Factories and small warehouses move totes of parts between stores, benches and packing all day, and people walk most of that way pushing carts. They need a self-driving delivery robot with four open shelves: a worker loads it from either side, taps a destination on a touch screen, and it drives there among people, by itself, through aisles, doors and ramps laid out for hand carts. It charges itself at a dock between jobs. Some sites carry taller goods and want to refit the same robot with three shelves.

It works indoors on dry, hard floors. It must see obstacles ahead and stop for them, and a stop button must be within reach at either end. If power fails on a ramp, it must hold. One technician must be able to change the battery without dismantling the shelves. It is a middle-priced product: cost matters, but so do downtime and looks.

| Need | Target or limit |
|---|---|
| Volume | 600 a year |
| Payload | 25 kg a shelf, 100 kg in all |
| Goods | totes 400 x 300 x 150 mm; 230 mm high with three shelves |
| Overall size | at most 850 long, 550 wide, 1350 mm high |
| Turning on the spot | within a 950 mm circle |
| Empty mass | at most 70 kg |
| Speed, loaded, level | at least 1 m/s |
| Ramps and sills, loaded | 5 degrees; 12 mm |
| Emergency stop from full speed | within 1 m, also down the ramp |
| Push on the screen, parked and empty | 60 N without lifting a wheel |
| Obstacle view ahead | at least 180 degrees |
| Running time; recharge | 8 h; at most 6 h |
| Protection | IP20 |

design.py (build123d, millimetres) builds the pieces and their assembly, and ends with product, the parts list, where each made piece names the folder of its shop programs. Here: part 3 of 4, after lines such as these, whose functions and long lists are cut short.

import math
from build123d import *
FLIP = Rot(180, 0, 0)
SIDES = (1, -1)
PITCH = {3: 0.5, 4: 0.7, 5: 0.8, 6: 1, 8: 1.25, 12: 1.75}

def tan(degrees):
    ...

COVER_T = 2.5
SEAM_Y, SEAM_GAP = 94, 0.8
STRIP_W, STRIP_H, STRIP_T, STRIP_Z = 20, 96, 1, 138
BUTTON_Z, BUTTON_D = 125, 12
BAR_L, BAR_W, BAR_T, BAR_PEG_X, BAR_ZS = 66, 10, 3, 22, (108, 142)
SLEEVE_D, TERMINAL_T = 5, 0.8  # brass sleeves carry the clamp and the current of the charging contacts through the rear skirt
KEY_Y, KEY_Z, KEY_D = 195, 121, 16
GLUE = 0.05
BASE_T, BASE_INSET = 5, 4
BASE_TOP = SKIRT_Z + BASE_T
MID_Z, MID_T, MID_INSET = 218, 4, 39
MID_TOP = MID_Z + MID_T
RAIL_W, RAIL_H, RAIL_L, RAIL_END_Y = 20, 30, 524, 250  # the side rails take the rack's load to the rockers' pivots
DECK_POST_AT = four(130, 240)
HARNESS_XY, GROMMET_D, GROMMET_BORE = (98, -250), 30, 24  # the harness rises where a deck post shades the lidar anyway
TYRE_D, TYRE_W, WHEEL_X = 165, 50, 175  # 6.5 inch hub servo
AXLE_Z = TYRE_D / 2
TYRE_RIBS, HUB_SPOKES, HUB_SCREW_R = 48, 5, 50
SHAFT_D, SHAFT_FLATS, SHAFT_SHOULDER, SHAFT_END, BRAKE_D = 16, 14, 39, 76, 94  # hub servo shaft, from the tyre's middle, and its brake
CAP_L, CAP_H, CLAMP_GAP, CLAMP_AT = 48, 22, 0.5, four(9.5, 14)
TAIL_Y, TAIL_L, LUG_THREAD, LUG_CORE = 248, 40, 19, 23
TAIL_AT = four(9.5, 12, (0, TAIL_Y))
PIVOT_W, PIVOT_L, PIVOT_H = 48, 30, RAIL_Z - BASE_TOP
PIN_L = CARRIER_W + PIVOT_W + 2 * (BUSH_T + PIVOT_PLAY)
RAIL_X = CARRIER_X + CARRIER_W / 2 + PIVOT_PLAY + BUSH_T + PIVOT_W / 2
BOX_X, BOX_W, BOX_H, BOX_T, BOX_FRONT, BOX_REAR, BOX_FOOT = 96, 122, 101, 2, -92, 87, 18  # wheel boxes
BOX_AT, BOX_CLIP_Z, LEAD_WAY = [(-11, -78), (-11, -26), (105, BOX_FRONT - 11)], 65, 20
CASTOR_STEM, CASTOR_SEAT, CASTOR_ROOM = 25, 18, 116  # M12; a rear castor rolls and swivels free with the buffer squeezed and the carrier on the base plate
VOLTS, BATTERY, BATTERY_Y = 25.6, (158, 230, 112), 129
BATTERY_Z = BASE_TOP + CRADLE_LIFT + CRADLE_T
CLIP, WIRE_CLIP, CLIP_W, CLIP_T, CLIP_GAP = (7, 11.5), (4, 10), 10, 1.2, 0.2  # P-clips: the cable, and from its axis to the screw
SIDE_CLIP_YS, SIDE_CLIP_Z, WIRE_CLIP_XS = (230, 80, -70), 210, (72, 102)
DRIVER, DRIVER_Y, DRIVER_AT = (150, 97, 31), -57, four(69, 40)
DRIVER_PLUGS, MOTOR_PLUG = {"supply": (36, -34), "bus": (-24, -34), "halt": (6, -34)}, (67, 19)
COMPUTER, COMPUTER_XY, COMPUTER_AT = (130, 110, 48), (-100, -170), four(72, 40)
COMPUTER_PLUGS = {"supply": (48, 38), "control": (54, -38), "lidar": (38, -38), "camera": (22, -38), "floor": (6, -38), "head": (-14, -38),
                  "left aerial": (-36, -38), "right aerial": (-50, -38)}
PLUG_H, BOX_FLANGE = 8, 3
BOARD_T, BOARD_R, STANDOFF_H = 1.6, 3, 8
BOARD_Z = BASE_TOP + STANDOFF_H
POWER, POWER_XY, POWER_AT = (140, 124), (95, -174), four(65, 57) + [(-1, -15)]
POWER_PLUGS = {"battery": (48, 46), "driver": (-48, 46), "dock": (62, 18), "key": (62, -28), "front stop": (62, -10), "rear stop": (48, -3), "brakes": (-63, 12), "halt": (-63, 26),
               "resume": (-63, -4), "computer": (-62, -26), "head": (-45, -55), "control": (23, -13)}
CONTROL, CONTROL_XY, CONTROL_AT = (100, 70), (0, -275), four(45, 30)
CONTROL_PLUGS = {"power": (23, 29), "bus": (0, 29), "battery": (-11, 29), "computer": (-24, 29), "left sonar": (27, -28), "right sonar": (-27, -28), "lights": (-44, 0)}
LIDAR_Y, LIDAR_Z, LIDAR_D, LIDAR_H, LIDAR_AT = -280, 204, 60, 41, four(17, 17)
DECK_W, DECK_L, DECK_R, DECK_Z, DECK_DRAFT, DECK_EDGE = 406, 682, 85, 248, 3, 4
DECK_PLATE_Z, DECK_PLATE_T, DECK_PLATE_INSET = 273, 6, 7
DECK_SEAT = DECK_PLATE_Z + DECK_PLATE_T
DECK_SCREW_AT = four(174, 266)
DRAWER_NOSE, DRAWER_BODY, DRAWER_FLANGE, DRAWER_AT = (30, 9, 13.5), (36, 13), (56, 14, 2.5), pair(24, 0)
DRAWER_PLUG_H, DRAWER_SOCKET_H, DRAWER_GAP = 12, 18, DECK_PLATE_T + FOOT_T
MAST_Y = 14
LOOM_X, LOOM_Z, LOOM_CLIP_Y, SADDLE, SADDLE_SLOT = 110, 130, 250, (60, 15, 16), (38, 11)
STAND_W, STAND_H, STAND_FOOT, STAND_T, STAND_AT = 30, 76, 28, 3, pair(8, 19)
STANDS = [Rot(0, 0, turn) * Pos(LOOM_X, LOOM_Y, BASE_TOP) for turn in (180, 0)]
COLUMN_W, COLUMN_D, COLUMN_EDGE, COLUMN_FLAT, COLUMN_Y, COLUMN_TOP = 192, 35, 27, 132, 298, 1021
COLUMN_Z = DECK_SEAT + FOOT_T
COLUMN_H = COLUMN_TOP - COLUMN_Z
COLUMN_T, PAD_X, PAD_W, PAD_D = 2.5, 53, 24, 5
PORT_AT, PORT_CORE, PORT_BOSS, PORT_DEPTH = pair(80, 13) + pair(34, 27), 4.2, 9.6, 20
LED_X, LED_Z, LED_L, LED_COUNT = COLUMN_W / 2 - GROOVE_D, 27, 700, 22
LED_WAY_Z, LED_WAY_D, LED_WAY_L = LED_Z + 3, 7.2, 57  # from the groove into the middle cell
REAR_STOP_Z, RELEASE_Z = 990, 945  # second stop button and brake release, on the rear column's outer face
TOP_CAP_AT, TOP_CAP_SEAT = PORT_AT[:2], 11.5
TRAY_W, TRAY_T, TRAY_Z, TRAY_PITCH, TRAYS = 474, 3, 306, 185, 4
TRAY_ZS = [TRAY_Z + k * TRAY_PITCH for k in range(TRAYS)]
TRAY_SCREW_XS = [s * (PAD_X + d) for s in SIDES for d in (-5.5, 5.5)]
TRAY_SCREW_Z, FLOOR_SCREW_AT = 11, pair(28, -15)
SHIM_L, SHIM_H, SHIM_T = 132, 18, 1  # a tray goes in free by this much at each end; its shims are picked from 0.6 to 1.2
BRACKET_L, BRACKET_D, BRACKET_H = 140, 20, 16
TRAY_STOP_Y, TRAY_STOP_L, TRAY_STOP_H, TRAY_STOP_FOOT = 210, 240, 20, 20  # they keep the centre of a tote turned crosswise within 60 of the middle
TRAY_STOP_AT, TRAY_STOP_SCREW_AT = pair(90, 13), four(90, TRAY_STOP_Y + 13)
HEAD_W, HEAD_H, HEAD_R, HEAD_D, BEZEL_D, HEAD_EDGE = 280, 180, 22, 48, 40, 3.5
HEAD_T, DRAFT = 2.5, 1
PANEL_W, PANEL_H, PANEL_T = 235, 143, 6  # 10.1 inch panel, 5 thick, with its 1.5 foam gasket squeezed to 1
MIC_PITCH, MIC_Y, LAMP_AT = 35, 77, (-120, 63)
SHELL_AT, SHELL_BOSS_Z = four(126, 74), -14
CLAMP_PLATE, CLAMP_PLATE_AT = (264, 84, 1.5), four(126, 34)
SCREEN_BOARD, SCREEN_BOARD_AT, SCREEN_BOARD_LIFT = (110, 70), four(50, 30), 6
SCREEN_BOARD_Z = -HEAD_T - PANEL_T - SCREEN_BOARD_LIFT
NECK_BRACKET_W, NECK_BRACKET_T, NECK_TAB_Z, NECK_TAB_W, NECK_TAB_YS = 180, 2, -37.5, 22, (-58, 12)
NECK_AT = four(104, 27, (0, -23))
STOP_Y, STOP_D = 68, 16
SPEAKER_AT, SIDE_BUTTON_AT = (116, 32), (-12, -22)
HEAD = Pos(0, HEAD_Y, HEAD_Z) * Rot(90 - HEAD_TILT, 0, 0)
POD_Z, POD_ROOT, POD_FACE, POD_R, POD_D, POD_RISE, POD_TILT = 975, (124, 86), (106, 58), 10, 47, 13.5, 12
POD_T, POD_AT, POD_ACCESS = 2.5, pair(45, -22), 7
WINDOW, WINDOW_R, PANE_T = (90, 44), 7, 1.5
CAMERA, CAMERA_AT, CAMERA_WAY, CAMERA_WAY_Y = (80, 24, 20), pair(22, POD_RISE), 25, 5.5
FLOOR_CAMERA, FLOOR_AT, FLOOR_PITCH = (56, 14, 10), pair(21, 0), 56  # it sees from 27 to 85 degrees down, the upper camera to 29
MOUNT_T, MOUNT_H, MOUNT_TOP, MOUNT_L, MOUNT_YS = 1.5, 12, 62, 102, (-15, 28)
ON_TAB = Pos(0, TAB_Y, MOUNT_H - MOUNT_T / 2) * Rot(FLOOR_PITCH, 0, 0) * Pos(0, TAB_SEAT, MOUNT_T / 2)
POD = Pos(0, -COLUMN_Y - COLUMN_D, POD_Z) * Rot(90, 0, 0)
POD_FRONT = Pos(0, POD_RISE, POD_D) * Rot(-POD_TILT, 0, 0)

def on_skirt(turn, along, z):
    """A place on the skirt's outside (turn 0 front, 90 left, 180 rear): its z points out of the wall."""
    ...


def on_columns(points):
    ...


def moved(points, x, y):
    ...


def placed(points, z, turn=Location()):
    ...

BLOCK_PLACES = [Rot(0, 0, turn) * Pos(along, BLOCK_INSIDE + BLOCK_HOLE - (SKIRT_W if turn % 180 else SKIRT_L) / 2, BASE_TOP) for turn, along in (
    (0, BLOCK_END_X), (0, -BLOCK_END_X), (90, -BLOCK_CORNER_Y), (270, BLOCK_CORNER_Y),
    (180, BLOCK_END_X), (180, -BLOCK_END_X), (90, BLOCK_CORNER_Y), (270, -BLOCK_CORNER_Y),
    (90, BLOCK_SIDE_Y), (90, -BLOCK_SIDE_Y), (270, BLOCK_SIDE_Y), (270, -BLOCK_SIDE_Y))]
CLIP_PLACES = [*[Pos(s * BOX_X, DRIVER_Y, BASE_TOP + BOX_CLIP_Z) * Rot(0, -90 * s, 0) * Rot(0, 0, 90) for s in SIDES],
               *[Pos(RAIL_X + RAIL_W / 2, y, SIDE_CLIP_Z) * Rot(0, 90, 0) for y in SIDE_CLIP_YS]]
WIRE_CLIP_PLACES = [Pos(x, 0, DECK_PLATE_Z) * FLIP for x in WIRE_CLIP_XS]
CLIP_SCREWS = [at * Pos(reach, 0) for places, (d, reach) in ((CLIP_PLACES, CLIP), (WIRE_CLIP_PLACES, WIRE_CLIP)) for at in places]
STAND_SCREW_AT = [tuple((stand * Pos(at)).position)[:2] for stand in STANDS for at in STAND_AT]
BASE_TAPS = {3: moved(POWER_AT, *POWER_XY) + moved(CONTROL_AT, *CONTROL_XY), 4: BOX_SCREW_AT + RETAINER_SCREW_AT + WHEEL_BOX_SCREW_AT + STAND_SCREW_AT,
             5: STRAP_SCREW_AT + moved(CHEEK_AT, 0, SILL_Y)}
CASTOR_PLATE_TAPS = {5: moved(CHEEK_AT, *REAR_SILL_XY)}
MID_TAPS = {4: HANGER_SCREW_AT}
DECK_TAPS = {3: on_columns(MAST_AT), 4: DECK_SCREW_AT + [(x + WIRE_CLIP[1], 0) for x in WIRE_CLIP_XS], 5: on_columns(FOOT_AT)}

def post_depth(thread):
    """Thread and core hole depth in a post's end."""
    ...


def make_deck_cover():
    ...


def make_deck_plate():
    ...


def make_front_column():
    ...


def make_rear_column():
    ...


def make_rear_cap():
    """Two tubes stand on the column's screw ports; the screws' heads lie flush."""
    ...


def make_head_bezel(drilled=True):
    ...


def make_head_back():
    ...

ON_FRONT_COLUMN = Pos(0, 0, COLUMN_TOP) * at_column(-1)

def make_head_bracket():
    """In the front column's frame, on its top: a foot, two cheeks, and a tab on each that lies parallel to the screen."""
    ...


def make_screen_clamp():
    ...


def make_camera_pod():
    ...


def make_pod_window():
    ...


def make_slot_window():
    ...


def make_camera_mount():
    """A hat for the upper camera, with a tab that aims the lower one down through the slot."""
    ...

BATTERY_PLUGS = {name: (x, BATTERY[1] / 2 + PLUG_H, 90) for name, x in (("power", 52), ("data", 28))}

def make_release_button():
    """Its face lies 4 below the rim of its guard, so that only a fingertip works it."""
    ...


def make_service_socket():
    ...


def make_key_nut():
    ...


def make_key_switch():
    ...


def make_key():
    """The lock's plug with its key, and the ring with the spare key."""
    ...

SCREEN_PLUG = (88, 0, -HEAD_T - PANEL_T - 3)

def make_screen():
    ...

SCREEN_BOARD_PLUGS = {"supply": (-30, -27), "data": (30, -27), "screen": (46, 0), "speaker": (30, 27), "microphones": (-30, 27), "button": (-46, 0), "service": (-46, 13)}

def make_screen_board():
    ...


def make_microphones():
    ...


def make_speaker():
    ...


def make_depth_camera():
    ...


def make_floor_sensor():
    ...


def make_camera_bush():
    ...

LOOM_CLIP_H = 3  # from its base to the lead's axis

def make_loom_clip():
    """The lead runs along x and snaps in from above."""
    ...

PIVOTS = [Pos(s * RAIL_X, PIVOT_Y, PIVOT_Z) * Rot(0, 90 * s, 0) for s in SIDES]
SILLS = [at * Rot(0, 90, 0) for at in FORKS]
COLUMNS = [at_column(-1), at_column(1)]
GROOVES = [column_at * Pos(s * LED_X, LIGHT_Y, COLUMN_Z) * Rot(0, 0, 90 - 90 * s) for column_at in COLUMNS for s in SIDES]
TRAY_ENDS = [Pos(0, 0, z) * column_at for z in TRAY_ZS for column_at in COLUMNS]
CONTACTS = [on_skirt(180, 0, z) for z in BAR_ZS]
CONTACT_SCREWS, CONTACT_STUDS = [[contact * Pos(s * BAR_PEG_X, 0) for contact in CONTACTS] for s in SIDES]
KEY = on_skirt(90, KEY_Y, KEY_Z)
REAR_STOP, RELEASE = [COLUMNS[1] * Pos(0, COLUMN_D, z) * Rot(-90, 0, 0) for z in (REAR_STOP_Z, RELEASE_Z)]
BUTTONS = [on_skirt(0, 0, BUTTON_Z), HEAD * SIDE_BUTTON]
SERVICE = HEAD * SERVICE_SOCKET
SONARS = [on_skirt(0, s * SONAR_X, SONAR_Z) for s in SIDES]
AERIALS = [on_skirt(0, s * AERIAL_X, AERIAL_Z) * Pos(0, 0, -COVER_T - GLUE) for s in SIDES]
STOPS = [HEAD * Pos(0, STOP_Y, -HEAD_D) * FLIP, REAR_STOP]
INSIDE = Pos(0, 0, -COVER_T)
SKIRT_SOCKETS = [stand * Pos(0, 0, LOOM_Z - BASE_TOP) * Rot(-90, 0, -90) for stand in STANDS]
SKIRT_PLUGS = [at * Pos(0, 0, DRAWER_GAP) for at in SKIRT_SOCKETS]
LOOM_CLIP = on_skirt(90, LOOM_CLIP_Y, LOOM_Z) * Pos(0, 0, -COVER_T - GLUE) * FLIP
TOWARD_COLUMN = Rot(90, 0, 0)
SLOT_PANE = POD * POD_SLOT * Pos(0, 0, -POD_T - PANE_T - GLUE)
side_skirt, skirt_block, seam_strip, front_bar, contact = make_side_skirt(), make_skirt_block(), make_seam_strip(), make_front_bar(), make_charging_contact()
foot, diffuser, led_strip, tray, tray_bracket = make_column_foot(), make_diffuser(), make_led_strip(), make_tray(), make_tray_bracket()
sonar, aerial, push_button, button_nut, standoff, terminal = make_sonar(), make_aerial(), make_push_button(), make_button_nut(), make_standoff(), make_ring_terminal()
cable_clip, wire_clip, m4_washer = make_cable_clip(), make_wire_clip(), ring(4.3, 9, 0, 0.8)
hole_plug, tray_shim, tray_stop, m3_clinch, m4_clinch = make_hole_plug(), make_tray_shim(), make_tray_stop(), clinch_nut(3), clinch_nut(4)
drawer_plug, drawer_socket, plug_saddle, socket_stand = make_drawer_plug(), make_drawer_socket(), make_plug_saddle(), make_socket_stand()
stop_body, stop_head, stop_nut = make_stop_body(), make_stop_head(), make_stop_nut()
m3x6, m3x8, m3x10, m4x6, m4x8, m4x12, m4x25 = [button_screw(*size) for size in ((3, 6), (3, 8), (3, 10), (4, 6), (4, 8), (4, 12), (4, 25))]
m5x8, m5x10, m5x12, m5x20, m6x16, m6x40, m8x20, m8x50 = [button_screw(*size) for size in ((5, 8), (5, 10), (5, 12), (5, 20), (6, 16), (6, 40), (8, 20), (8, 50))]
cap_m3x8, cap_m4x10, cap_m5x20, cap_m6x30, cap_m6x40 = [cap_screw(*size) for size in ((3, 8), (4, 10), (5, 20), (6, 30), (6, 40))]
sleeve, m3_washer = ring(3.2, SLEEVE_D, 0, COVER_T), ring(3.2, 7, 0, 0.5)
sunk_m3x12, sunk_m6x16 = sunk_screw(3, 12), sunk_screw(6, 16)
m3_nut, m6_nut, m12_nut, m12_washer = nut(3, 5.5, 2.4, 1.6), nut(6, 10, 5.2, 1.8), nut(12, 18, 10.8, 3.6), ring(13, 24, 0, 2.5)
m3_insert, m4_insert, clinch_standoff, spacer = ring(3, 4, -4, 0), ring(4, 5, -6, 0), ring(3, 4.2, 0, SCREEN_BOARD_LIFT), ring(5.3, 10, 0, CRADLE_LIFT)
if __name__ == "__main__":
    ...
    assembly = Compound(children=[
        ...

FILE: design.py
        *[at * skirt_block for at in BLOCK_PLACES],  # Skirt block
        *[at * FLIP * m4_insert for at in BLOCK_PLACES],  # Skirt insert
        *[at * Pos(0, 0, -BASE_T) * FLIP * m4x12 for at in BLOCK_PLACES],  # Skirt screw
        *[on_skirt(turn, s * SEAM_Y, STRIP_Z) * Pos(0, 0, GLUE) * seam_strip for turn in (90, 270) for s in SIDES],  # Seam strip
        *[on_skirt(0, 0, z) * front_bar for z in BAR_ZS],  # Front bar
        *[at * sonar for at in SONARS],  # Ultrasonic sensor
        *[at * aerial for at in AERIALS],  # Aerial
        BUTTONS[0] * push_button,  # Resume button-1
        BUTTONS[1] * push_button,  # Screen button-1
        SERVICE * make_service_socket(),  # Service socket-1
        *[at * INSIDE * button_nut for at in (*BUTTONS, SERVICE)],  # Button nut
        RELEASE * make_release_button(),  # Release button-1
        RELEASE * INSIDE * stop_nut,  # Release button nut-1
        *[at * contact for at in CONTACTS],  # Charging contact
        *[at * Pos(0, 0, BAR_T) * sunk_m3x12 for at in CONTACT_SCREWS + CONTACT_STUDS],  # Contact screw
        *[at * INSIDE * sleeve for at in CONTACT_SCREWS + CONTACT_STUDS],  # Contact sleeve
        *[at * INSIDE * FLIP * m3_washer for at in CONTACT_SCREWS],  # Contact washer
        *[at * INSIDE * FLIP * Rot(0, 0, 180) * terminal for at in CONTACT_STUDS],  # Ring terminal
        *[at * INSIDE * FLIP * Pos(0, 0, z) * m3_nut for places, z in ((CONTACT_SCREWS, 0.5), (CONTACT_STUDS, TERMINAL_T)) for at in places],  # Contact nut
        KEY * make_key_switch(),  # Key switch-1
        KEY * make_key(),  # Key-1
        KEY * INSIDE * make_key_nut(),  # Key switch nut-1
        LOOM_CLIP * make_loom_clip(),  # Loom clip-1
        *[at * Pos(0, 0, DRAWER_FLANGE[2]) * plug_saddle for at in SKIRT_PLUGS],  # Plug saddle
        *[at * place * m3_insert for at in SKIRT_PLUGS for place in placed(DRAWER_AT, DRAWER_FLANGE[2], FLIP)],  # Saddle insert
        SKIRT_PLUGS[0] * drawer_plug,  # Nose plug-1
        SKIRT_PLUGS[1] * drawer_plug,  # Tail plug-1
        *[at * place * m3x6 for at in SKIRT_PLUGS for place in placed(DRAWER_AT, 0, FLIP)],  # Skirt plug screw
        *[at * socket_stand for at in STANDS],  # Socket stand
        *[at * m4x8 for at in placed(STAND_SCREW_AT, BASE_TOP + STAND_T)],  # Stand screw
        SKIRT_SOCKETS[0] * drawer_socket,  # Nose socket-1
        SKIRT_SOCKETS[1] * drawer_socket,  # Tail socket-1
        *[at * place * m3x6 for at in SKIRT_SOCKETS for place in placed(DRAWER_AT, -DRAWER_FLANGE[2], FLIP)],  # Skirt socket screw
        Pos(0, 0, DECK_PLATE_Z) * make_deck_plate(),  # Deck plate-1
        *[at * sunk_m6x16 for at in placed(DECK_POST_AT, DECK_SEAT)],  # Deck plate screw
        *[at * Pos(0, MAST_Y, DECK_PLATE_Z) * drawer_socket for at in COLUMNS],  # Mast socket
        *[at * m3x8 for at in placed(DECK_TAPS[3], DECK_PLATE_Z - DRAWER_FLANGE[2], FLIP)],  # Socket screw
        *[at * cable_clip for at in CLIP_PLACES],  # Cable clip
        *[at * wire_clip for at in WIRE_CLIP_PLACES],  # Wire clip
        *[at * Pos(0, 0, 2 * CLIP_T + CLIP_GAP) * m4_washer for at in CLIP_SCREWS],  # Clip washer
        *[at * Pos(0, 0, 2 * CLIP_T + CLIP_GAP + 0.8) * m4x8 for at in CLIP_SCREWS],  # Clip screw
        Pos(0, 0, DECK_Z) * make_deck_cover(),  # Deck cover-1
        *[at * m4x8 for at in placed(DECK_SCREW_AT, DECK_SEAT + COVER_T)],  # Deck cover screw
        *[Pos(0, 0, DECK_SEAT) * at * foot for at in COLUMNS],  # Column foot
        *[at * Pos(0, MAST_Y, COLUMN_Z) * drawer_plug for at in COLUMNS],  # Mast plug
        *[at * m3x6 for at in placed(DECK_TAPS[3], COLUMN_Z + DRAWER_FLANGE[2])],  # Plug screw
        *[at * cap_m5x20 for at in placed(on_columns(PORT_AT), DECK_SEAT, FLIP)],  # Column screw
        *[at * m5x10 for at in placed(DECK_TAPS[5], COLUMN_Z)],  # Foot screw
        Pos(0, 0, COLUMN_Z) * COLUMNS[0] * make_front_column(),  # Front column-1
        Pos(0, 0, COLUMN_Z) * COLUMNS[1] * make_rear_column(),  # Rear column-1
        *[at * Pos(0, 0, LED_Z) * led_strip for at in GROOVES],  # LED strip
        *[at * diffuser for at in GROOVES],  # Diffuser
        Pos(0, 0, COLUMN_TOP) * COLUMNS[1] * make_rear_cap(),  # Rear cap-1
        *[COLUMNS[1] * at * m5x20 for at in placed(TOP_CAP_AT, COLUMN_TOP + TOP_CAP_SEAT)],  # Rear cap screw
        *[at * tray_bracket for at in TRAY_ENDS],  # Tray bracket
        *[at * Pos(x, -BRACKET_D, -BRACKET_H / 2) * TOWARD_COLUMN * m4x25 for at in TRAY_ENDS for x in TRAY_SCREW_XS],  # Bracket screw
        *[Pos(0, 0, z) * tray for z in TRAY_ZS],  # Tray
        *[at * TOWARD_COLUMN * tray_shim for at in TRAY_ENDS],  # Tray shim
        *[at * Pos(x, -SHIM_T - TRAY_T, TRAY_SCREW_Z) * TOWARD_COLUMN * cap_m4x10 for at in TRAY_ENDS for x in TRAY_SCREW_XS],  # Tray screw
        *[at * place * m3x8 for at in TRAY_ENDS for place in placed(FLOOR_SCREW_AT, TRAY_T)],  # Tray floor screw
        *[at * Pos(0, TRAY_STOP_Y - COLUMN_Y, TRAY_T) * tray_stop for at in TRAY_ENDS],  # Tray stop
        *[at * place * m3x6 for at in TRAY_ENDS for place in placed(moved(TRAY_STOP_AT, 0, TRAY_STOP_Y - COLUMN_Y), 2 * TRAY_T)],  # Tray stop screw
        POD * make_camera_pod(),  # Camera pod-1
        POD * POD_FRONT * Pos(0, 0, -PANE_T) * make_pod_window(),  # Pod window-1
        SLOT_PANE * make_slot_window(),  # Slot window-1
        POD * ON_TAB * make_floor_sensor(),  # Floor sensor-1
        *[POD * ON_TAB * at * m3_clinch for at in placed(FLOOR_AT, -MOUNT_T, FLIP)],  # Floor sensor nut
        *[POD * ON_TAB * at * m3x10 for at in placed(FLOOR_AT, FLOOR_CAMERA[2] - 3.5)],  # Floor sensor screw
        *[POD * at * m3_insert for at in placed(POD_AT, MOUNT_T, FLIP)],  # Pod insert
        POD * Pos(0, CAMERA_WAY_Y) * make_camera_bush(),  # Camera bush-1
        POD * make_camera_mount(),  # Camera mount-1
        POD * Pos(0, POD_RISE, MOUNT_H) * make_depth_camera(),  # Depth camera-1
        *[POD * at * m3x6 for at in placed(CAMERA_AT, MOUNT_H - MOUNT_T, FLIP)],  # Camera screw
        *[POD * at * m3x8 for at in placed(POD_AT, -COLUMN_T, FLIP)],  # Pod screw
        *[POD * at * hole_plug for at in placed(POD_AT, -COLUMN_D, FLIP)],  # Hole plug
        ON_FRONT_COLUMN * make_head_bracket(),  # Head bracket-1
        *[ON_FRONT_COLUMN * at * cap_m5x20 for at in placed(PORT_AT, NECK_BRACKET_T)],  # Head bracket screw
        HEAD * make_head_back(),  # Head back-1
        *[HEAD * at * m4_insert for at in placed(NECK_AT, NECK_TAB_Z)],  # Neck insert
        *[HEAD * at * m4x8 for at in placed(NECK_AT, NECK_TAB_Z + NECK_BRACKET_T)],  # Neck screw

        HEAD * Pos(*SPEAKER_AT, HEAD_T - HEAD_D) * make_speaker(),  # Loudspeaker-1
        *[at * stop_body for at in STOPS],  # Stop button body
        *[at * stop_head for at in STOPS],  # Stop button head
        *[at * INSIDE * stop_nut for at in STOPS],  # Stop button nut
        HEAD * make_head_bezel(),  # Head bezel-1
        *[HEAD * at * m3_insert for at in placed(SHELL_AT, SHELL_BOSS_Z, FLIP) + placed(CLAMP_PLATE_AT, -HEAD_T - PANEL_T, FLIP)],  # Bezel insert
        HEAD * make_screen(),  # Touch screen-1
        HEAD * Pos(0, MIC_Y, -HEAD_T) * make_microphones(),  # Microphone strip-1
        HEAD * Pos(0, 0, -HEAD_T - PANEL_T) * FLIP * make_screen_clamp(),  # Screen clamp-1
        *[HEAD * at * m3x6 for at in placed(CLAMP_PLATE_AT, -HEAD_T - PANEL_T - CLAMP_PLATE[2], FLIP)],  # Screen clamp screw
        *[HEAD * at * clinch_standoff for at in placed(SCREEN_BOARD_AT, -HEAD_T - PANEL_T, FLIP)],  # Clinch standoff
        HEAD * Pos(0, 0, SCREEN_BOARD_Z) * FLIP * make_screen_board(),  # Screen board-1
        *[HEAD * at * m3x6 for at in placed(SCREEN_BOARD_AT, SCREEN_BOARD_Z - BOARD_T, FLIP)],  # Screen board screw
        *[HEAD * at * cap_m3x8 for at in placed(SHELL_AT, SHELL_BOSS_Z - 2, FLIP)],  # Head screw
    ])

    def made(folder, material, finish, **more):
        return {"folder": folder, "material": material, "finish": finish, **more}

    def unit(name, material, finish, grams, **more):
        return {"bought": name, "material": material, "finish": finish, "grams": grams, **more}

    def standard(name, finish="zinc steel"):
        return {"bought": name, "finish": finish}

    def thread(male, d, start, end, pitch=None):
        return {"male": male, "d": d, "pitch": pitch or PITCH[d], "from": list(start), "to": list(end)}

    def tapped(table, depth):
        return [thread(False, d, (x, y, 0), (x, y, depth)) for d, points in table.items() for x, y in points]

    def both_ends(d, length):
        return [thread(False, d, (0, 0, z), (0, 0, z + way * post_depth(d)[0])) for z, way in ((0, 1), (length, -1))]

    def of(name, *numbers):
        return [f"{name}-{n}" for n in numbers]

    def first(name, last, start=1):
        return of(name, *range(start, last + 1))

    def point(at, x=0, y=0, z=0):
        return [round(v, 3) for v in (at * Pos(x, y, z)).position]

    def way(at, x=0, y=0, z=1):
        return [round(v, 5) for v in (at * Pos(x, y, z)).position - at.position]

    def put(copies, source, travel):
        return {"put": [copies] if isinstance(copies, str) else copies, "from": source, "travel": travel}

    def group(name, *steps):
        return {"group": name, "steps": [{"put": [steps[0]] if isinstance(steps[0], str) else steps[0]}, *steps[1:]]}

    ABOVE, BELOW, FRONT, REAR, LEFT, RIGHT = [0, 0, 1], [0, 0, -1], [0, -1, 0], [0, 1, 0], [1, 0, 0], [-1, 0, 0]
    FACE, BACK = way(HEAD), way(HEAD, z=-1)
    WHITE, WHITE_PAINT, BLACK = "#f1f1f5 plastic", "#f1f1f5 paint", "blackened steel"
    HUB = "6.5 inch hub servo motor 24 V 250 W, 8 N m, Hall sensors and 1024-line encoder, spring-applied brake 12 N m 10 W with release screws, IP65"
    CASTOR = "twin-wheel castor 65, M12 x 25, ball swivel, 75 kg"
    DAMPER = "coil-over oil damper, 100 between bushed eyes, stroke 16, 12 N s/mm, with compression spring 2.5 x 23 x 60, 8.4 N/mm"
    NOSE_WAYS, TAIL_WAYS = "10 contacts of 3 A and 2 coaxial", "4 contacts of 10 A"
    SILL_WHEEL = "polyurethane wheel 60 x 22, ball bearings, sleeve for M6"
    KEY_SWITCH = "key switch 16 mm, 1 NO, 30 V 5 A, with two keys on a ring"
    STOP_BUTTON = "emergency stop switch for a 16 mm hole, short body, 30 mm mushroom, 2 NC"
    PUSH_BUTTON = "panel push button 12 mm, momentary, domed, 2 A"
    PUSH_THREAD = [thread(True, BUTTON_D, (0, 0, 0), (0, 0, -12), 0.75)]
    NAMES = ("left", "right")
    CORNERS = ("front left", "front right", "rear left", "rear right")
    THRESHOLDS, STOP_NAMES = ("threshold", "left threshold", "right threshold"), ("stop", "rear stop")
    MOUNTS = ("chassis", "left carrier", "right carrier")
    EYE_PARTS = ("Damper sleeve", "Damper washer", "Damper screw")

    def wheel_copies(k):
        return ([f"{name}-{k}" for name in ("Hub motor rotor", "Hub motor magnets", "Hub motor cover", "Hub brake disc", "Tyre")] + of("Hub bearing outer ring", 2 * k - 1, 2 * k)
                + first("Hub motor screw", HUB_SPOKES * k, HUB_SPOKES * (k - 1) + 1))

    def stator_copies(k):
        return [f"{name}-{k}" for name in ("Hub motor stator", "Hub motor encoder", "Hub brake magnet")] + of("Hub bearing inner ring", 2 * k - 1, 2 * k)

    def rocker_copies(k):
        return [*[f"{name}-{k}" for name in ("Wheel carrier", "Clamp cap", "Castor plate", "Pivot pin", *EYE_PARTS)], *stator_copies(k),
                *[copy for name in ("Clamp screw", "Castor plate screw") for copy in first(name, 4 * k, 4 * k - 3)], *of("Pin washer", 2 * k - 1, 2 * k), *of("Pin screw", 2 * k - 1, 2 * k),
                *[f"{name}-{k + 2}" for name in ("Castor stem", "Castor washer", "Castor nut")], *[f"{name}-{k + 1}" for name in ("Threshold wheel sleeve", "Axle screw", "Axle nut")],
                *of("Wheel cheek", 2 * k + 1, 2 * k + 2), *first("Cheek screw", 4 * k + 4, 4 * k + 1)]

    def rocker_steps(k):
        out, back = way(PIVOTS[k - 1]), way(PIVOTS[k - 1], z=-1)
        return [group(f"pivot {k}", f"Pivot block-{k}", put(f"Bush-{2 * k - 1}", back, 15), put(f"Bush-{2 * k}", out, 15), put(of("Block dowel", 2 * k - 1, 2 * k), BELOW, 15)),
                group(f"{NAMES[k - 1]} drive unit", f"Wheel carrier-{k}", put(f"Pivot pin-{k}", out, 40), put(f"@pivot {k}", out, 60),
                      put(f"Pin washer-{2 * k - 1}", back, 10), put(f"Pin screw-{2 * k - 1}", back, 25), put(f"Pin washer-{2 * k}", out, 10), put(f"Pin screw-{2 * k}", out, 25),
                      put(f"Castor plate-{k}", BELOW, 10), put(first("Castor plate screw", 4 * k, 4 * k - 3), BELOW, 20),
                      put(stator_copies(k) + wheel_copies(k), BELOW, 190), put(f"Clamp cap-{k}", BELOW, 20), put(first("Clamp screw", 4 * k, 4 * k - 3), BELOW, 45)),
                put(f"@{NAMES[k - 1]} drive unit", ABOVE, 210), put(of("Block screw", 2 * k - 1, 2 * k), BELOW, 20)]

    def rail_steps(k):
        out, back = way(PIVOTS[k - 1]), way(PIVOTS[k - 1], z=-1)
        return [group(f"rail {k}", f"Side rail-{k}", put([f"Damper {part}-{k}" for part in ("body", "rod", "spring")], back, 20), *[put(f"{name}-{k + 2}", back, 35) for name in EYE_PARTS]),
                put(f"@rail {k}", ABOVE, 120), *[put(f"{name}-{k}", out, 35) for name in EYE_PARTS]]

    def drawer_groups(k, name):
        out, back = way(SKIRT_PLUGS[k - 1]), way(SKIRT_PLUGS[k - 1], z=-1)
        return [group(f"socket {k}", f"Socket stand-{k}", put(f"{name} socket-1", back, 15), put(of("Skirt socket screw", 2 * k - 1, 2 * k), back, 25)),
                group(f"plug {k}", f"Plug saddle-{k}", put(of("Saddle insert", 2 * k - 1, 2 * k), back, 10), put(f"{name} plug-1", back, 15), put(of("Skirt plug screw", 2 * k - 1, 2 * k), back, 25))]

    def fork_steps(k):
        return [put(of("Wheel cheek", 2 * k - 1, 2 * k), BELOW, 20), put(first("Cheek screw", 4 * k, 4 * k - 3), BELOW, 15),
                put([f"Threshold wheel {part}-{k}" for part in ("sleeve", "hub", "tread")], BELOW, 50),
                put(f"Axle screw-{k}", way(SILLS[k - 1]), 45), put(f"Axle nut-{k}", way(SILLS[k - 1], z=-1), 15)]

    def clip_steps(clips, source, *numbers):
        return [put(clips, source, 15), put(of("Clip washer", *numbers), source, 15), put(of("Clip screw", *numbers), source, 15)]

    def castor_wheels(k):
        return [f"Castor hubs-{k}"] + of("Castor tread", 2 * k - 1, 2 * k)

    def skirt_blocks(numbers):
        return [*[put(f"Skirt block-{n}", BELOW, 30) for n in numbers], put(of("Skirt insert", *numbers), BELOW, 10)]

    def foot_group(k):
        return group(f"foot {k}", f"Column foot-{k}", put(f"Mast plug-{k}", ABOVE, 20), put(of("Plug screw", 2 * k - 1, 2 * k), ABOVE, 15))

    def column_steps(k):
        return [put(of("LED strip", 2 * k - 1, 2 * k), ABOVE, COLUMN_H), put(f"@foot {k}", BELOW, 20), put(first("Column screw", 4 * k, 4 * k - 3), BELOW, 25),
                put(of("Diffuser", 2 * k - 1, 2 * k), ABOVE, COLUMN_H)]

    def tray_steps(k):
        ends = ((2 * k - 1, REAR), (2 * k, FRONT))
        return [*[step for n, source in ends for step in (put(f"Tray bracket-{n}", source, 20), put(first("Bracket screw", 4 * n, 4 * n - 3), source, 30))],
                {"put": [f"Tray-{k}"], "path": [[0, 0, 20], [TRAY_W, 0, 0]]}, put(of("Tray shim", 2 * k - 1, 2 * k), ABOVE, 25),
                *[put(first("Tray screw", 4 * n, 4 * n - 3), source, 15) for n, source in ends], put(first("Tray floor screw", 4 * k, 4 * k - 3), ABOVE, 15),
                put(of("Tray stop", 2 * k - 1, 2 * k), ABOVE, 15), put(first("Tray stop screw", 4 * k, 4 * k - 3), ABOVE, 15)]

    # Rails. Battery: 25.6 V, 25 Ah, 40 A from its management board, to the power board by the 2 x 4 mm2 battery lead; its gauge reports
    #   charge, current and temperature to the control board by CAN.
    #   Motor rail, 25.6 V, 30 A fuse: through the stop relay to the wheel driver (2 x 15 A, 30 A peak a phase); one lead to each
    #   hub motor carries three phases, Hall sensors, encoder and brake. The brake's pair leaves it at the plug, for the power board.
    #   Stop circuit, 25.6 V from the key switch, through one closed contact of each stop button and of the release button: the resume button latches it on,
    #   if the control board permits and the 30 A fuse is whole. It switches on the driver's precharge, from behind that fuse through a 25 ohm PTC,
    #   and feeds the stop relay's coil and both brakes (2 x 0.4 A), which the control board then switches on.
    #   The buttons' other contacts carry 12 V to the driver's torque-off input, by the halt lead. The control board reads the motor rail, and won't start on a welded relay.
    #   A stop button, the key, the motor or logic fuse, the control board or a dead battery drops relay and brakes at once: with 2 x 12 N m the loaded robot
    #   stops from 1.2 m/s in 0.47 m on the level, and from the 0.8 m/s allowed down a 5 degree ramp in 0.39 m while the tyres grip; 2 x 5.7 N m hold it there.
    #   The release button lies behind the key and both stop buttons. Held or stuck, it opens the stop circuit, so that the robot can't drive; it lifts the brakes
    #   only while the control board frees it, for a fresh press at standstill.
    #   Logic rail, 25.6 V, 5 A fuse, through the key switch: 12 V 3 A for the computer and the screen board; 5 V 3 A for the control board.
    #   Control board: CAN to the wheel driver and the battery, USB to the computer, both ultrasonic sensors, four 5 V LED strips; by its link
    #   to the power board it reads battery, motor rail, stop circuit, brakes, release button and dock, and won't drive if one disagrees with what it has ordered.
    #   Computer: lidar, depth camera and floor sensor (each by USB, 5 V), Ethernet to the screen board, two aerials.
    #   Screen board: touch screen, loudspeaker, microphones, screen button, service socket. Dock: 29.2 V 8 A by the two contacts, through a 10 A fuse and two 15 A diodes.
    #   The deck's loom ends in the two mast sockets, and each mast's leads start at its plug. The nose's plug takes the ultrasonic sensors,
    #   the resume button and the aerials; the tail's takes the key switch and the dock contacts, so the robot is off with its tail off.
    def lead(d, finish, *stops):
        """stops: (point, direction) on the chassis, or (body, point, direction)."""
        return {"d": d, "finish": finish, "through": [[stop[0] if len(stop) == 3 else "chassis", list(stop[-2]), list(stop[-1])] for stop in stops]}

    def plug(table, name, about, z):
        return (about[0] + table[name][0], about[1] + table[name][1], z)

    def power(name):
        return plug(POWER_PLUGS, name, POWER_XY, BOARD_Z + BOARD_T)

    def control(name):
        return plug(CONTROL_PLUGS, name, CONTROL_XY, BOARD_Z + BOARD_T)

    def computer(name):
        return plug(COMPUTER_PLUGS, name, COMPUTER_XY, BASE_TOP + COMPUTER[2] + PLUG_H)

    def driver(name):
        return plug(DRIVER_PLUGS, name, (0, DRIVER_Y), BASE_TOP + DRIVER[2] + PLUG_H)

    def bends(radius, *corners):
        """The stops of a cable that runs straight from corner to corner, with round bends."""
        corners = [Vector(c) for c in corners]
        ways = [(b - a).normalized() for a, b in zip(corners, corners[1:])]
        stops = [(corners[0], ways[0])]
        for corner, before, after in zip(corners[1:], ways, ways[1:]):
            reach = radius * tan(before.get_angle(after) / 2)
            stops += [(corner - before * reach, before), (corner + after * reach, after)]
        stops.append((corners[-1], ways[-1]))
        return [([round(v, 2) for v in p], [round(v, 4) for v in t]) for p, t in stops]

    def routed(d, finish, *corners):
        return lead(d, finish, *bends(3.3 * d, *corners))

    def twin(*corners):
        """A red and a black wire side by side."""
        return [routed(1.2, finish, *[Vector(c) + Vector(s, s, s) / 2 for c in corners]) for finish, s in zip(("red rubber", "black rubber"), SIDES)]

    def raised(p, z):
        return (*tuple(p)[:2], z)

    def arch(d, finish, a, b, z):
        return routed(d, finish, a, raised(a, z), raised(b, z), b)

    def riser(start, z, x, y, top):
        """From a plug up through the cable bush and the slit; x and y count places in the bundle."""
        at = (HARNESS_XY[0] + 4.6 * x, HARNESS_XY[1] + 4.6 * y)
        return [start, raised(start, z), (*at, z), (*at, top)]

    def socket_side(end, x, z):
        return (x, end * (COLUMN_Y + MAST_Y - DRAWER_BODY[1] / 2), z)

    def to_front_socket(start, z, x, y):
        *rise, top = riser(start, z, x, y, DECK_PLATE_Z - 9 + 4.3 * x)
        end = socket_side(-1, -12 * y, top[2])
        return routed(4, "black rubber", *rise, top, (end[0], *top[1:]), end)

    def to_rear_socket(start, z, k):
        high, x = DECK_PLATE_Z - CLIP_T - WIRE_CLIP[0] / 2, WIRE_CLIP_XS[k]
        end = socket_side(1, 12 * k - 6, DECK_PLATE_Z - 10)
        return routed(4, "black rubber", *riser(start, z, 1.5, 0.5 - k, high), (x, -150, high), (x, 190 + 20 * k, high), (end[0], 260 + 10 * k, end[2]), end)

    def up_the_column(end, x, z, y=0):
        return [(x, end * (COLUMN_Y + MAST_Y + y), height) for height in (COLUMN_Z + DRAWER_PLUG_H, z)]

    def screen_plug(name, lift=0):
        return point(HEAD, *SCREEN_BOARD_PLUGS[name], SCREEN_BOARD_Z - BOARD_T - PLUG_H - lift)

    def into_plug(k, side, up, reach=15):
        """The last two corners of a skirt's lead, into the inner (-1) or outer (1) side of its plug."""
        return [point(SKIRT_PLUGS[k], up, side * (DRAWER_BODY[1] / 2 + out), (DRAWER_FLANGE[2] + DRAWER_PLUG_H) / 2) for out in (reach, 0)]

    def from_socket(k, side, up, reach=15):
        """The first two corners of the same lead on the chassis."""
        return [point(SKIRT_SOCKETS[k], up, side * (DRAWER_BODY[1] / 2 + out), -(DRAWER_FLANGE[2] + DRAWER_SOCKET_H) / 2) for out in (0, reach)]

    def nose_leads(d, finish, at, depth, side, up, *onward):
        """From the back of a part in the front skirt to its plug, and from the socket on to a plug that faces up."""
        return [routed(d, finish, point(at, z=-depth), point(at, z=-depth - 6 * d), *into_plug(0, side, up, 25)), routed(d, finish, *from_socket(0, side, up), *onward)]

    def down_to(end, z):
        return [raised(end, z), end]

    def light_lead(k):
        """From the mast plug through the column's cross hole into the back of the strip."""
        end = point(GROOVES[k], z=LED_WAY_Z)
        bend = (math.copysign(16, end[0]), *end[1:])
        return routed(3, "black rubber", raised(bend, COLUMN_Z + DRAWER_PLUG_H), bend, end)

    def motor_lead(k, s):
        """Out of the shaft, in a free loop 200 long over to its clip on the wheel box, and down into the driver's end."""
        end, bend, top = s * (WHEEL_X - SHAFT_END), 3.3 * CLIP[0], BASE_TOP + BOX_CLIP_Z + 15
        clip, socket = point(CLIP_PLACES[k], z=CLIP_T + CLIP[0] / 2), (s * MOTOR_PLUG[0], DRIVER_Y, BASE_TOP + MOTOR_PLUG[1])
        up, down = Vector(end - s * bend, 0, top), Vector(raised(clip, top))
        crown = (up + down) / 2 + Vector(0, 0, (down - up).length / 2)
        return lead(CLIP[0], "black rubber", (f"{NAMES[k]} carrier", (end, 0, AXLE_Z), (-s, 0, 0)), (f"{NAMES[k]} carrier", (up.X, 0, AXLE_Z + bend), ABOVE),
                    (f"{NAMES[k]} carrier", up, ABOVE), (crown, (down - up).normalized()), *bends(bend, down, raised(clip, socket[2]), socket))

    def past_the_wheel(k):
        """The corners of one of the three leads that the clips hold to the left side rail."""
        across = Vector(1.75, 0, 0).rotate(Axis.Y, 120 * k)
        return [across + (RAIL_X + RAIL_W / 2 + CLIP_T + CLIP[0] / 2, y, SIDE_CLIP_Z) for y in (SIDE_CLIP_YS[0] + 25, SIDE_CLIP_YS[-1] - 55)]

    def key_leads():
        """From the switch's tags through the clip and round the rear skirt's corner to its plug, and from the socket to the power board."""
        clip = [point(LOOM_CLIP, x, 0, LOOM_CLIP_H) for x in (-15, 30)]
        return [routed(3, "black rubber", point(KEY, 3.25, 0, -27), point(KEY, 15, 0, -27), *clip, *into_plug(1, 1, 0, 45)),
                routed(3, "black rubber", *from_socket(1, 1, 0, 40), *past_the_wheel(0), (RAIL_X + RAIL_W, power("key")[1], 170), *down_to(power("key"), 150))]

    def dock_leads(k):
        lug, end, finish, up = point(CONTACT_STUDS[k], -13, 0, -COVER_T - 2), power("dock"), ("black rubber", "red rubber")[k], 20 * k - 10
        end = (end[0], end[1] + 2 - 4 * k, end[2])
        rear, front = past_the_wheel(k + 1)
        return [routed(3, finish, lug, (lug[0] + 15, *lug[1:]), *into_plug(1, -1, up)),
                routed(3, finish, *from_socket(1, 1, up, 35), rear, front, (front.X, end[1], 160 + 9 * k), *down_to(end, 145 + 5 * k))]

    def battery_lead(d, finish, name, x, y, *onward):
        """Round the pack's rear corner, and forward over the left wheel box."""
        start, z = point(Pos(0, BATTERY_Y, BATTERY_Z), *BATTERY_PLUGS[name]), BASE_TOP + BOX_H + d / 2 + 0.5
        return routed(d, finish, start, (start[0], y, start[2]), (x, y, z), (x, -70, z), *[raised(p, z) for p in onward], onward[-1])

    CAMERA_SOCKET = point(POD, 0, POD_RISE, MOUNT_H - 2)
    FLOOR_SOCKET, FLOOR_BEND = [point(POD * ON_TAB, z=z) for z in (-2, -9)]
    cables = [
        battery_lead(8, "red rubber", "power", 112, 284, power("battery")),
        battery_lead(3, "grey rubber", "data", 121, 294, control("battery")),
        arch(7, "red rubber", power("driver"), driver("supply"), 160),
        arch(3, "yellow rubber", power("halt"), driver("halt"), 142),
        *[motor_lead(k, s) for k, s in enumerate(SIDES)],
        *[arch(3, "black rubber", Vector(power("brakes")) + (0, 2 * s, 0), (s * (MOTOR_PLUG[0] - 2), DRIVER_Y - 11, BASE_TOP + MOTOR_PLUG[1] + 7), 152 + 2 * s) for s in SIDES],
        arch(4, "black rubber", power("computer"), computer("supply"), 172),
        routed(5, "black rubber", power("control"), raised(power("control"), 135), (70, control("power")[1], 135), *down_to(control("power"), 135)),
        arch(3, "grey rubber", control("bus"), driver("bus"), 148),
        arch(3.5, "grey rubber", control("computer"), computer("control"), 166),
        routed(3, "black rubber", (0, LIDAR_Y + LIDAR_D / 2 + 4, LIDAR_Z + 6), (0, LIDAR_Y + 52, LIDAR_Z + 6), raised(computer("lidar"), 196), computer("lidar")),
        *[half for at, name, up in zip(SONARS, NAMES, (0, 6)) for half in nose_leads(2.5, "black rubber", at, 22, -1, up, *down_to(control(f"{name} sonar"), LOOM_Z + up))],
        *nose_leads(2.5, "black rubber", BUTTONS[0], 20, -1, -8, (-55, -250, LOOM_Z - 8), *down_to(power("resume"), LOOM_Z - 8)),
        *[half for at, name, s in zip(AERIALS, NAMES, SIDES) for half in nose_leads(1.5, "grey rubber", at, 4, -s, 13, *down_to(computer(f"{name} aerial"), 165))],
        *key_leads(), *dock_leads(0), *dock_leads(1),
        to_front_socket(computer("camera"), 178, -1.5, -0.5), to_front_socket(computer("floor"), 184, -0.5, -0.5), to_front_socket(computer("head"), 190, -1.5, 0.5),
        to_front_socket(control("lights"), 170, 0.5, -0.5), to_front_socket(power("head"), 160, -0.5, 0.5), to_front_socket(power("front stop"), 180, 0.5, 0.5),
        to_rear_socket(power("rear stop"), 172, 0), to_rear_socket(control("lights"), 156, 1),
        *[light_lead(k) for k in range(4)],
        routed(4, "black rubber", *up_the_column(-1, 11, COLUMN_TOP + 15), screen_plug("supply", 28), screen_plug("supply")),
        routed(4, "blue rubber", *up_the_column(-1, -11, COLUMN_TOP + 15), screen_plug("data", 28), screen_plug("data")),
        routed(3.5, "yellow rubber", *up_the_column(-1, 6, COLUMN_TOP + 40), point(HEAD, 3, 20, -44), point(HEAD, 3, 45, -18), point(STOPS[0], 3.5, 4, -27)),
        routed(4, "grey rubber", *up_the_column(-1, 0, CAMERA_SOCKET[2], -2), CAMERA_SOCKET),
        routed(3, "grey rubber", *up_the_column(-1, 0, FLOOR_BEND[2], 4), FLOOR_BEND, FLOOR_SOCKET),
        routed(3.5, "yellow rubber", *up_the_column(1, 10, RELEASE_Z - 60, -2), point(REAR_STOP, 19, 70, -26.5), point(REAR_STOP, 19, 4, -26.5), point(REAR_STOP, 4.9, 4, -26.5)),
        routed(3, "black rubber", *up_the_column(1, 0, RELEASE_Z - 80, -2), point(RELEASE, 0, 40, -20), point(RELEASE, 0, 1.4, -20)),
        routed(1, "#c8842c plastic", screen_plug("screen"), screen_plug("screen", 8), point(HEAD, SCREEN_PLUG[0], 0, SCREEN_BOARD_Z - BOARD_T - PLUG_H - 8), point(HEAD, *SCREEN_PLUG)),
        *twin(screen_plug("speaker"), screen_plug("speaker", 10), point(HEAD, *SPEAKER_AT, -30), point(HEAD, *SPEAKER_AT, HEAD_T + 5.5 - HEAD_D)),
        *twin(screen_plug("microphones"), screen_plug("microphones", 12), point(HEAD, -25, 50, -36), point(HEAD, -25, MIC_Y, -15), point(HEAD, 0, MIC_Y, -15),
              point(HEAD, 0, MIC_Y, -HEAD_T - BOARD_T - 5)),
        routed(2, "black rubber", screen_plug("button"), screen_plug("button", 9), point(HEAD, -75, SIDE_BUTTON_AT[0], -31), point(BUTTONS[1], z=-40), point(BUTTONS[1], z=-20)),
        routed(2.5, "black rubber", screen_plug("service"), screen_plug("service", 12), point(SERVICE, z=-40), point(SERVICE, z=-20)),
    ]

    product = {
        "name": "Four-tray factory delivery robot",
        "yearly": 600,
        "pieces": {
            "Base plate": made("base_plate", "mild steel S235", "black paint", threads=tapped(BASE_TAPS, BASE_T)),
            "Middle plate": made("middle_plate", "aluminium 5052-H32", "aluminium", threads=tapped(MID_TAPS, MID_T)),
            "Deck plate": made("deck_plate", "aluminium 5052-H32", "aluminium", threads=tapped(DECK_TAPS, DECK_PLATE_T)),
            "Slit liner": made("slit_liner", "ABS", "#0b0b0d plastic"),
            "Chassis post": made("chassis_post", "aluminium 6061-T6", "aluminium", threads=both_ends(8, PIVOT_H)),
            "Deck post": made("deck_post", "aluminium 6061-T6", "black anodised aluminium", threads=both_ends(6, DECK_PLATE_Z - MID_TOP)),
            "Side rail": made("side_rail", "aluminium 6061-T6", "aluminium"),
            "Pivot block": made("pivot_block", "aluminium 6061-T6", "aluminium"),
            "Pivot pin": made("pivot_pin", "hardened shaft steel", "steel", threads=both_ends(8, PIN_L)),
            "Buffer": made("buffer", "rubber NR", "black rubber"),
            "Wheel carrier": made("wheel_carrier", "aluminium 6061-T6", "aluminium", threads=[
                thread(False, 6, (x, y, z), (x, y, z + LUG_THREAD)) for points, z in ((CLAMP_AT, CLAMP_GAP), (TAIL_AT, BASE_TOP - AXLE_Z)) for x, y in points]),
            "Castor plate": made("castor_plate", "mild steel S235", "black paint", threads=tapped(CASTOR_PLATE_TAPS, BASE_T)),
            "Left wheel box": made("left_wheel_box", "aluminium 5052-H32", "aluminium"),
            "Right wheel box": made("right_wheel_box", "aluminium 5052-H32", "aluminium"),
            "Clamp cap": made("clamp_cap", "aluminium 6061-T6", "aluminium"),
            "Wheel cheek": made("wheel_cheek", "mild steel S235", "black paint"),
            "Battery cradle": made("battery_cradle", "galvanised steel DX51D", "zinc steel"),
            "Battery strap": made("battery_strap", "galvanised steel DX51D", "zinc steel"),
            "Battery retainer": made("battery_retainer", "galvanised steel DX51D", "zinc steel"),
            "Battery pad": made("battery_pad", "foam", "black foam"),
            "Pad film": made("pad_film", "PET", "white plastic"),
            "Lidar hanger": made("lidar_hanger", "galvanised steel DX51D", "zinc steel"),
            "Power board": made("power_board", "FR4", "green"),
            "Control board": made("control_board", "FR4", "green"),
            "Front skirt": made("front_skirt", "ABS", WHITE),
            "Rear skirt": made("rear_skirt", "ABS", WHITE),
            "Side skirt": made("side_skirt", "ABS", WHITE),
            "Skirt block": made("skirt_block", "ABS", WHITE),
            "Plug saddle": made("plug_saddle", "ABS", WHITE),
            "Socket stand": made("socket_stand", "galvanised steel DX51D", "zinc steel"),
            "Seam strip": made("seam_strip", "ABS", "#e6e7e2 plastic"),
            "Front bar": made("front_bar", "ABS", WHITE),
            "Charging contact": made("charging_contact", "brass C260", "nickel"),
            "Deck cover": made("deck_cover", "ABS", WHITE),
            "Column foot": made("column_foot", "structural steel S355", WHITE_PAINT),
            "Front column": made("front_column", "aluminium 6063-T6", WHITE_PAINT),
            "Rear column": made("rear_column", "aluminium 6063-T6", WHITE_PAINT),
            "Diffuser": made("diffuser", "PC", "#98a6c2 plastic"),
            "Rear cap": made("rear_cap", "ABS", WHITE),
            "Tray": made("tray", "aluminium 5052-H32", WHITE_PAINT, threads=tapped({3: TRAY_STOP_SCREW_AT}, TRAY_T)),
            "Tray shim": made("tray_shim", "aluminium 5052-H32", "aluminium"),
            "Tray stop": made("tray_stop", "aluminium 5052-H32", WHITE_PAINT),
            "Tray bracket": made("tray_bracket", "aluminium 6061-T6", WHITE_PAINT),
            "Head bezel": made("head_bezel", "ABS", WHITE),
            "Head back": made("head_back", "ABS", WHITE),
            "Head bracket": made("head_bracket", "structural steel S355", WHITE_PAINT),
            "Screen clamp": made("screen_clamp", "aluminium 5052-H32", "aluminium"),
            "Camera pod": made("camera_pod", "ABS", WHITE),
            "Pod window": made("pod_window", "acrylic", "#241a16 plastic"),
            "Slot window": made("slot_window", "acrylic", "#241a16 plastic"),
            "Camera mount": made("camera_mount", "galvanised steel DX51D", "zinc steel"),

            "Hub motor stator": unit(HUB, "steel", "steel", 1500),
            "Hub motor encoder": unit(HUB, "FR4", "green", 25),
            "Hub motor rotor": unit(HUB, "aluminium", "black paint", 620),
            "Hub motor magnets": unit(HUB, "steel", "nickel", 260),
            "Hub motor cover": unit(HUB, "aluminium", "black paint", 150),
            "Hub motor screw": unit(HUB, "steel", "zinc steel", 0.5),
            "Hub brake magnet": unit(HUB, "steel", "blackened steel", 700),
            "Hub brake disc": unit(HUB, "steel", "steel", 100),
            "Hub bearing inner ring": unit(HUB, "steel", "steel", 17),
            "Hub bearing outer ring": unit(HUB, "steel", "steel", 22),
            "Tyre": unit(HUB, "rubber", "black rubber", 450),
            "Castor stem": unit(CASTOR, "steel", "zinc steel", 55, threads=[thread(True, 12, (0, 0, 0), (0, 0, CASTOR_STEM))]),
            "Castor body": unit(CASTOR, "PA6", "#dfe0e2 plastic", 110),
            "Castor hubs": unit(CASTOR, "PA6", "#d5d5d6 plastic", 90),
            "Castor tread": unit(CASTOR, "TPU", "#5c5a5e rubber", 20),
            "Threshold wheel sleeve": unit(SILL_WHEEL, "steel", "zinc steel", 17),
            "Threshold wheel hub": unit(SILL_WHEEL, "PA6", "#7d5626 plastic", 45),
            "Threshold wheel tread": unit(SILL_WHEEL, "TPU", "#1f586b rubber", 36),
            "Bush": unit("steel-backed PTFE flanged bush 16 x 18 x 12, flange 24", "steel", "tin", 6.5),
            "Pin washer": unit("large washer ISO 7093 M8, 8.4 x 24 x 2", "steel", "zinc steel", 6.2),
            "Damper body": unit(DAMPER, "aluminium", "black anodised aluminium", 36),
            "Damper rod": unit(DAMPER, "steel", "chrome", 40),
            "Damper spring": unit(DAMPER, "spring steel", "red paint", 19),
            "Damper sleeve": unit("ground steel spacer sleeve 6.2 x 10 x 15", "steel", "steel", 5.7),
            "Damper washer": unit("large washer ISO 7093 M6, 6.4 x 18 x 1.6", "steel", "zinc steel", 2.8),
            "Battery": unit("LiFePO4 battery pack 25.6 V 25 Ah with protection board, thermistor, CAN gauge and pull handle", "ABS", "#1d5fb4 plastic", 5800),
            "Wheel driver": unit("dual hub servo driver 24 V, 2 x 15 A, 30 A peak, CAN, torque-off input", "aluminium", "black anodised aluminium", 430),
            "Navigation computer": unit("fanless computer 12 V 15 W with Wi-Fi and 4G", "aluminium", "dark grey paint", 750),
            "Lidar": unit("2D lidar 360 degrees, 25 m, 5 V 2 W, USB", "PC", "#0b0b0d plastic", 130, threads=tapped({3: LIDAR_AT}, 6)),
            "Ultrasonic sensor": unit("ultrasonic range sensor 14 mm, 40 kHz, 5 V", "aluminium", "black plastic", 8),
            "Aerial": unit("self-adhesive aerial 60 x 18, Wi-Fi and 4G", "FR4", "black plastic", 3),
            "Resume button": unit(PUSH_BUTTON, "aluminium", "#c0202a paint", 6, threads=PUSH_THREAD),
            "Screen button": unit(PUSH_BUTTON, "stainless steel 304", "stainless steel", 6, threads=PUSH_THREAD),
            "Release button": unit("panel push button 16 mm with guard collar, momentary, 1 changeover contact, 30 V 3 A", "stainless steel 304", "stainless steel", 16,
                                   threads=[thread(True, STOP_D, (0, 0, 0), (0, 0, -9.5), 1)]),
            "Service socket": unit("USB-C panel socket M12 x 0.75 with silicone flap", "PA6", "#dcdcd8 plastic", 4, threads=PUSH_THREAD),
            "Button nut": unit("panel nut M12 x 0.75", "brass", "nickel", 1.1, threads=[thread(False, BUTTON_D, (0, 0, 0), (0, 0, -3), 0.75)]),
            "Key switch": unit(KEY_SWITCH, "zinc", "chrome", 20, threads=[thread(True, KEY_D, (0, 0, 0), (0, 0, -14), 1)]),
            "Key": unit(KEY_SWITCH, "brass", "nickel", 14),
            "Key switch nut": unit("panel nut M16 x 1", "brass", "nickel", 2.5, threads=[thread(False, KEY_D, (0, 0, 0), (0, 0, -3), 1)]),
            "Stop button body": unit(STOP_BUTTON, "PA6", "yellow plastic", 10, threads=[thread(True, STOP_D, (0, 0, 0), (0, 0, -9.5), 1)]),
            "Stop button head": unit(STOP_BUTTON, "PA6", "red plastic", 6),
            **{name: unit("panel nut M16 x 1", "brass", "nickel", 2.5, threads=[thread(False, STOP_D, (0, 0, 0), (0, 0, -3), 1)]) for name in ("Stop button nut", "Release button nut")},
            "LED strip": unit("self-adhesive LED strip 8 mm, blue, 5 V 2 W", "FR4", "#3f8cff plastic", 12),
            "Touch screen": unit("10.1 inch touch screen with foam gasket, 3 W", "glass", "#2b2624 plastic", 330),
            "Screen board": unit("Android single-board computer 12 V 6 W with heat sink", "FR4", "green", 85),
            "Microphone strip": unit("self-adhesive four-microphone array, USB", "FR4", "green", 6),
            "Loudspeaker": unit("voice loudspeaker 36 mm, 8 ohm, 2 W", "steel", "zinc steel", 9),
            "Depth camera": unit("depth camera 80 x 24 x 20, USB, 5 V 2 W", "aluminium", "black paint", 60, threads=tapped({3: [(x, 0) for x, y in CAMERA_AT]}, 6)),
            "Floor sensor": unit("depth camera module 56 x 14 x 10, 87 x 58 degrees, USB, 5 V 1.5 W", "aluminium", "black paint", 15),
            "Mast plug": unit("24-way blind-mate drawer plug, 3 A, with shielded pairs", "PBT-GF30", "black plastic", 14),
            "Mast socket": unit("24-way blind-mate drawer socket, floating, 3 A, with shielded pairs", "PBT-GF30", "black plastic", 13),
            **{f"{name} {half}": unit(f"blind-mate drawer {kind}, {ways}", "PBT-GF30", "black plastic", grams)
               for name, ways in (("Nose", NOSE_WAYS), ("Tail", TAIL_WAYS)) for half, kind, grams in (("plug", "plug", 14), ("socket", "socket, floating", 13))},
            "Loom clip": unit("self-adhesive nylon clip for a 3 mm cable", "PA6", "black plastic", 0.5, flexible=True),
            "Cable bush": unit("nylon snap bushing for a 30 mm hole, bore 24, 4 mm panel", "PA6", "black plastic", 2, flexible=True),
            "Camera bush": unit("nylon snap bushing for a 25 mm hole, bore 21, 2.5 mm panel", "PA6", "black plastic", 1.1, flexible=True),
            "Cable clip": unit("nylon P-clip for a 7 mm cable, M4", "PA6", "black plastic", 0.7, flexible=True),
            "Wire clip": unit("nylon P-clip for a 4 mm cable, M4", "PA6", "black plastic", 0.5, flexible=True),
            "Clip washer": standard("ISO7089 M4"),
            "Ring terminal": unit("ring terminal M3, 1.5 mm2", "copper", "tin", 0.7),
            "Board standoff": unit("brass board pillar M3, 8 high, with a 6 mm stud", "brass", "brass", 1.78,
                                   threads=[thread(True, 3, (0, 0, -0.75), (0, 0, -6)), thread(False, 3, (0, 0, STANDOFF_H), (0, 0, STANDOFF_H - 6))]),
            "Cradle spacer": unit("round spacer M5 x 4, bore 5.3, outside 10, aluminium", "aluminium", "aluminium", 0.6),
            "Clinch standoff": standard("STANDOFF M3x6"),
            "Clip nut": standard("CLINCH M4"),
            "Floor sensor nut": standard("CLINCH M3"),
            "Block dowel": standard("ISO2338 5x12", "steel"),
            "Castor washer": standard("ISO7089 M12"),
            "Castor nut": standard("ISO7040 M12"),
            "Axle nut": standard("ISO7040 M6"),
            "Contact nut": standard("ISO10511 M3"),
            "Contact washer": standard("ISO7089 M3"),
            "Contact sleeve": unit("brass sleeve 3.2 x 5 x 2.5", "brass", "brass", 0.25),
            "Axle screw": standard("ISO7380 M6x40"),
            "Cheek screw": standard("ISO7380 M5x8"),
            "Clamp screw": standard("ISO4762 M6x40", BLACK),
            "Damper screw": standard("ISO4762 M6x30", BLACK),
            **{name: standard("ISO7380 M8x20", BLACK) for name in ("Post screw", "Pin screw")},
            "Rail screw": standard("ISO7380 M8x50", BLACK),
            "Strap screw": standard("ISO7380 M5x12"),
            "Rear cap screw": standard("ISO7380 M5x20", WHITE_PAINT),
            "Foot screw": standard("ISO7380 M5x10", BLACK),
            **{name: standard("ISO7380 M4x6") for name in ("Hanger screw", "Retainer screw", "Wheel box screw")},
            "Skirt screw": standard("ISO7380 M4x12"),
            "Bracket screw": standard("ISO7380 M4x25", BLACK),
            "Tray screw": standard("ISO4762 M4x10", BLACK),
            "Tray floor screw": standard("ISO7380 M3x8", BLACK),
            "Tray stop screw": standard("ISO7380 M3x6", BLACK),
            **{name: standard("ISO7380 M3x8") for name in ("Pod screw", "Socket screw")},
            "Floor sensor screw": standard("ISO7380 M3x10"),
            "Deck cover screw": standard("ISO7380 M4x8", WHITE_PAINT),
            "Hole plug": unit("snap-in plug for a 7 mm hole", "LDPE", WHITE, 0.2, flexible=True),
            "Head screw": standard("ISO4762 M3x8"),
            "Contact screw": standard("ISO10642 M3x12"),
            "Deck plate screw": standard("ISO10642 M6x16"),
            **{name: standard("ISO7380 M6x16", BLACK) for name in ("Block screw", "Castor plate screw", "Deck post screw")},
            **{name: standard("ISO4762 M5x20") for name in ("Column screw", "Head bracket screw")},
            **{name: standard("ISO7380 M4x8") for name in ("Box screw", "Neck screw", "Clip screw", "Stand screw")},
            **{name: standard("ISO7380 M3x6") for name in ("Board screw", "Lidar screw", "Camera screw", "Screen clamp screw", "Screen board screw", "Plug screw",
                                                          "Skirt plug screw", "Skirt socket screw")},
            **{name: standard("INSERT M4x6", "brass") for name in ("Skirt insert", "Neck insert")},
            **{name: standard("INSERT M3x4", "brass") for name in ("Pod insert", "Bezel insert", "Saddle insert")},
        },
        "bodies": {
            "chassis": ["Base plate-1"],
            **{f"{name} carrier": rocker_copies(k) for k, name in enumerate(NAMES, 1)},
            **{f"{name} wheel": wheel_copies(k) for k, name in enumerate(NAMES, 1)},
            **{f"{name} damper": [f"Damper body-{k}", f"Damper spring-{k}"] for k, name in enumerate(NAMES, 1)},
            **{f"{name} damper rod": [f"Damper rod-{k}"] for k, name in enumerate(NAMES, 1)},
            **{f"{name} castor": [f"Castor body-{k}"] for k, name in enumerate(CORNERS, 1)},
            **{f"{name} castor wheels": castor_wheels(k) for k, name in enumerate(CORNERS, 1)},
            **{f"{name} wheel": [f"Threshold wheel hub-{k}", f"Threshold wheel tread-{k}"] for k, name in enumerate(THRESHOLDS, 1)},
            "key": ["Key-1"],
            **{f"{name} button": [f"Stop button head-{k}"] for k, name in enumerate(STOP_NAMES, 1)},
        },
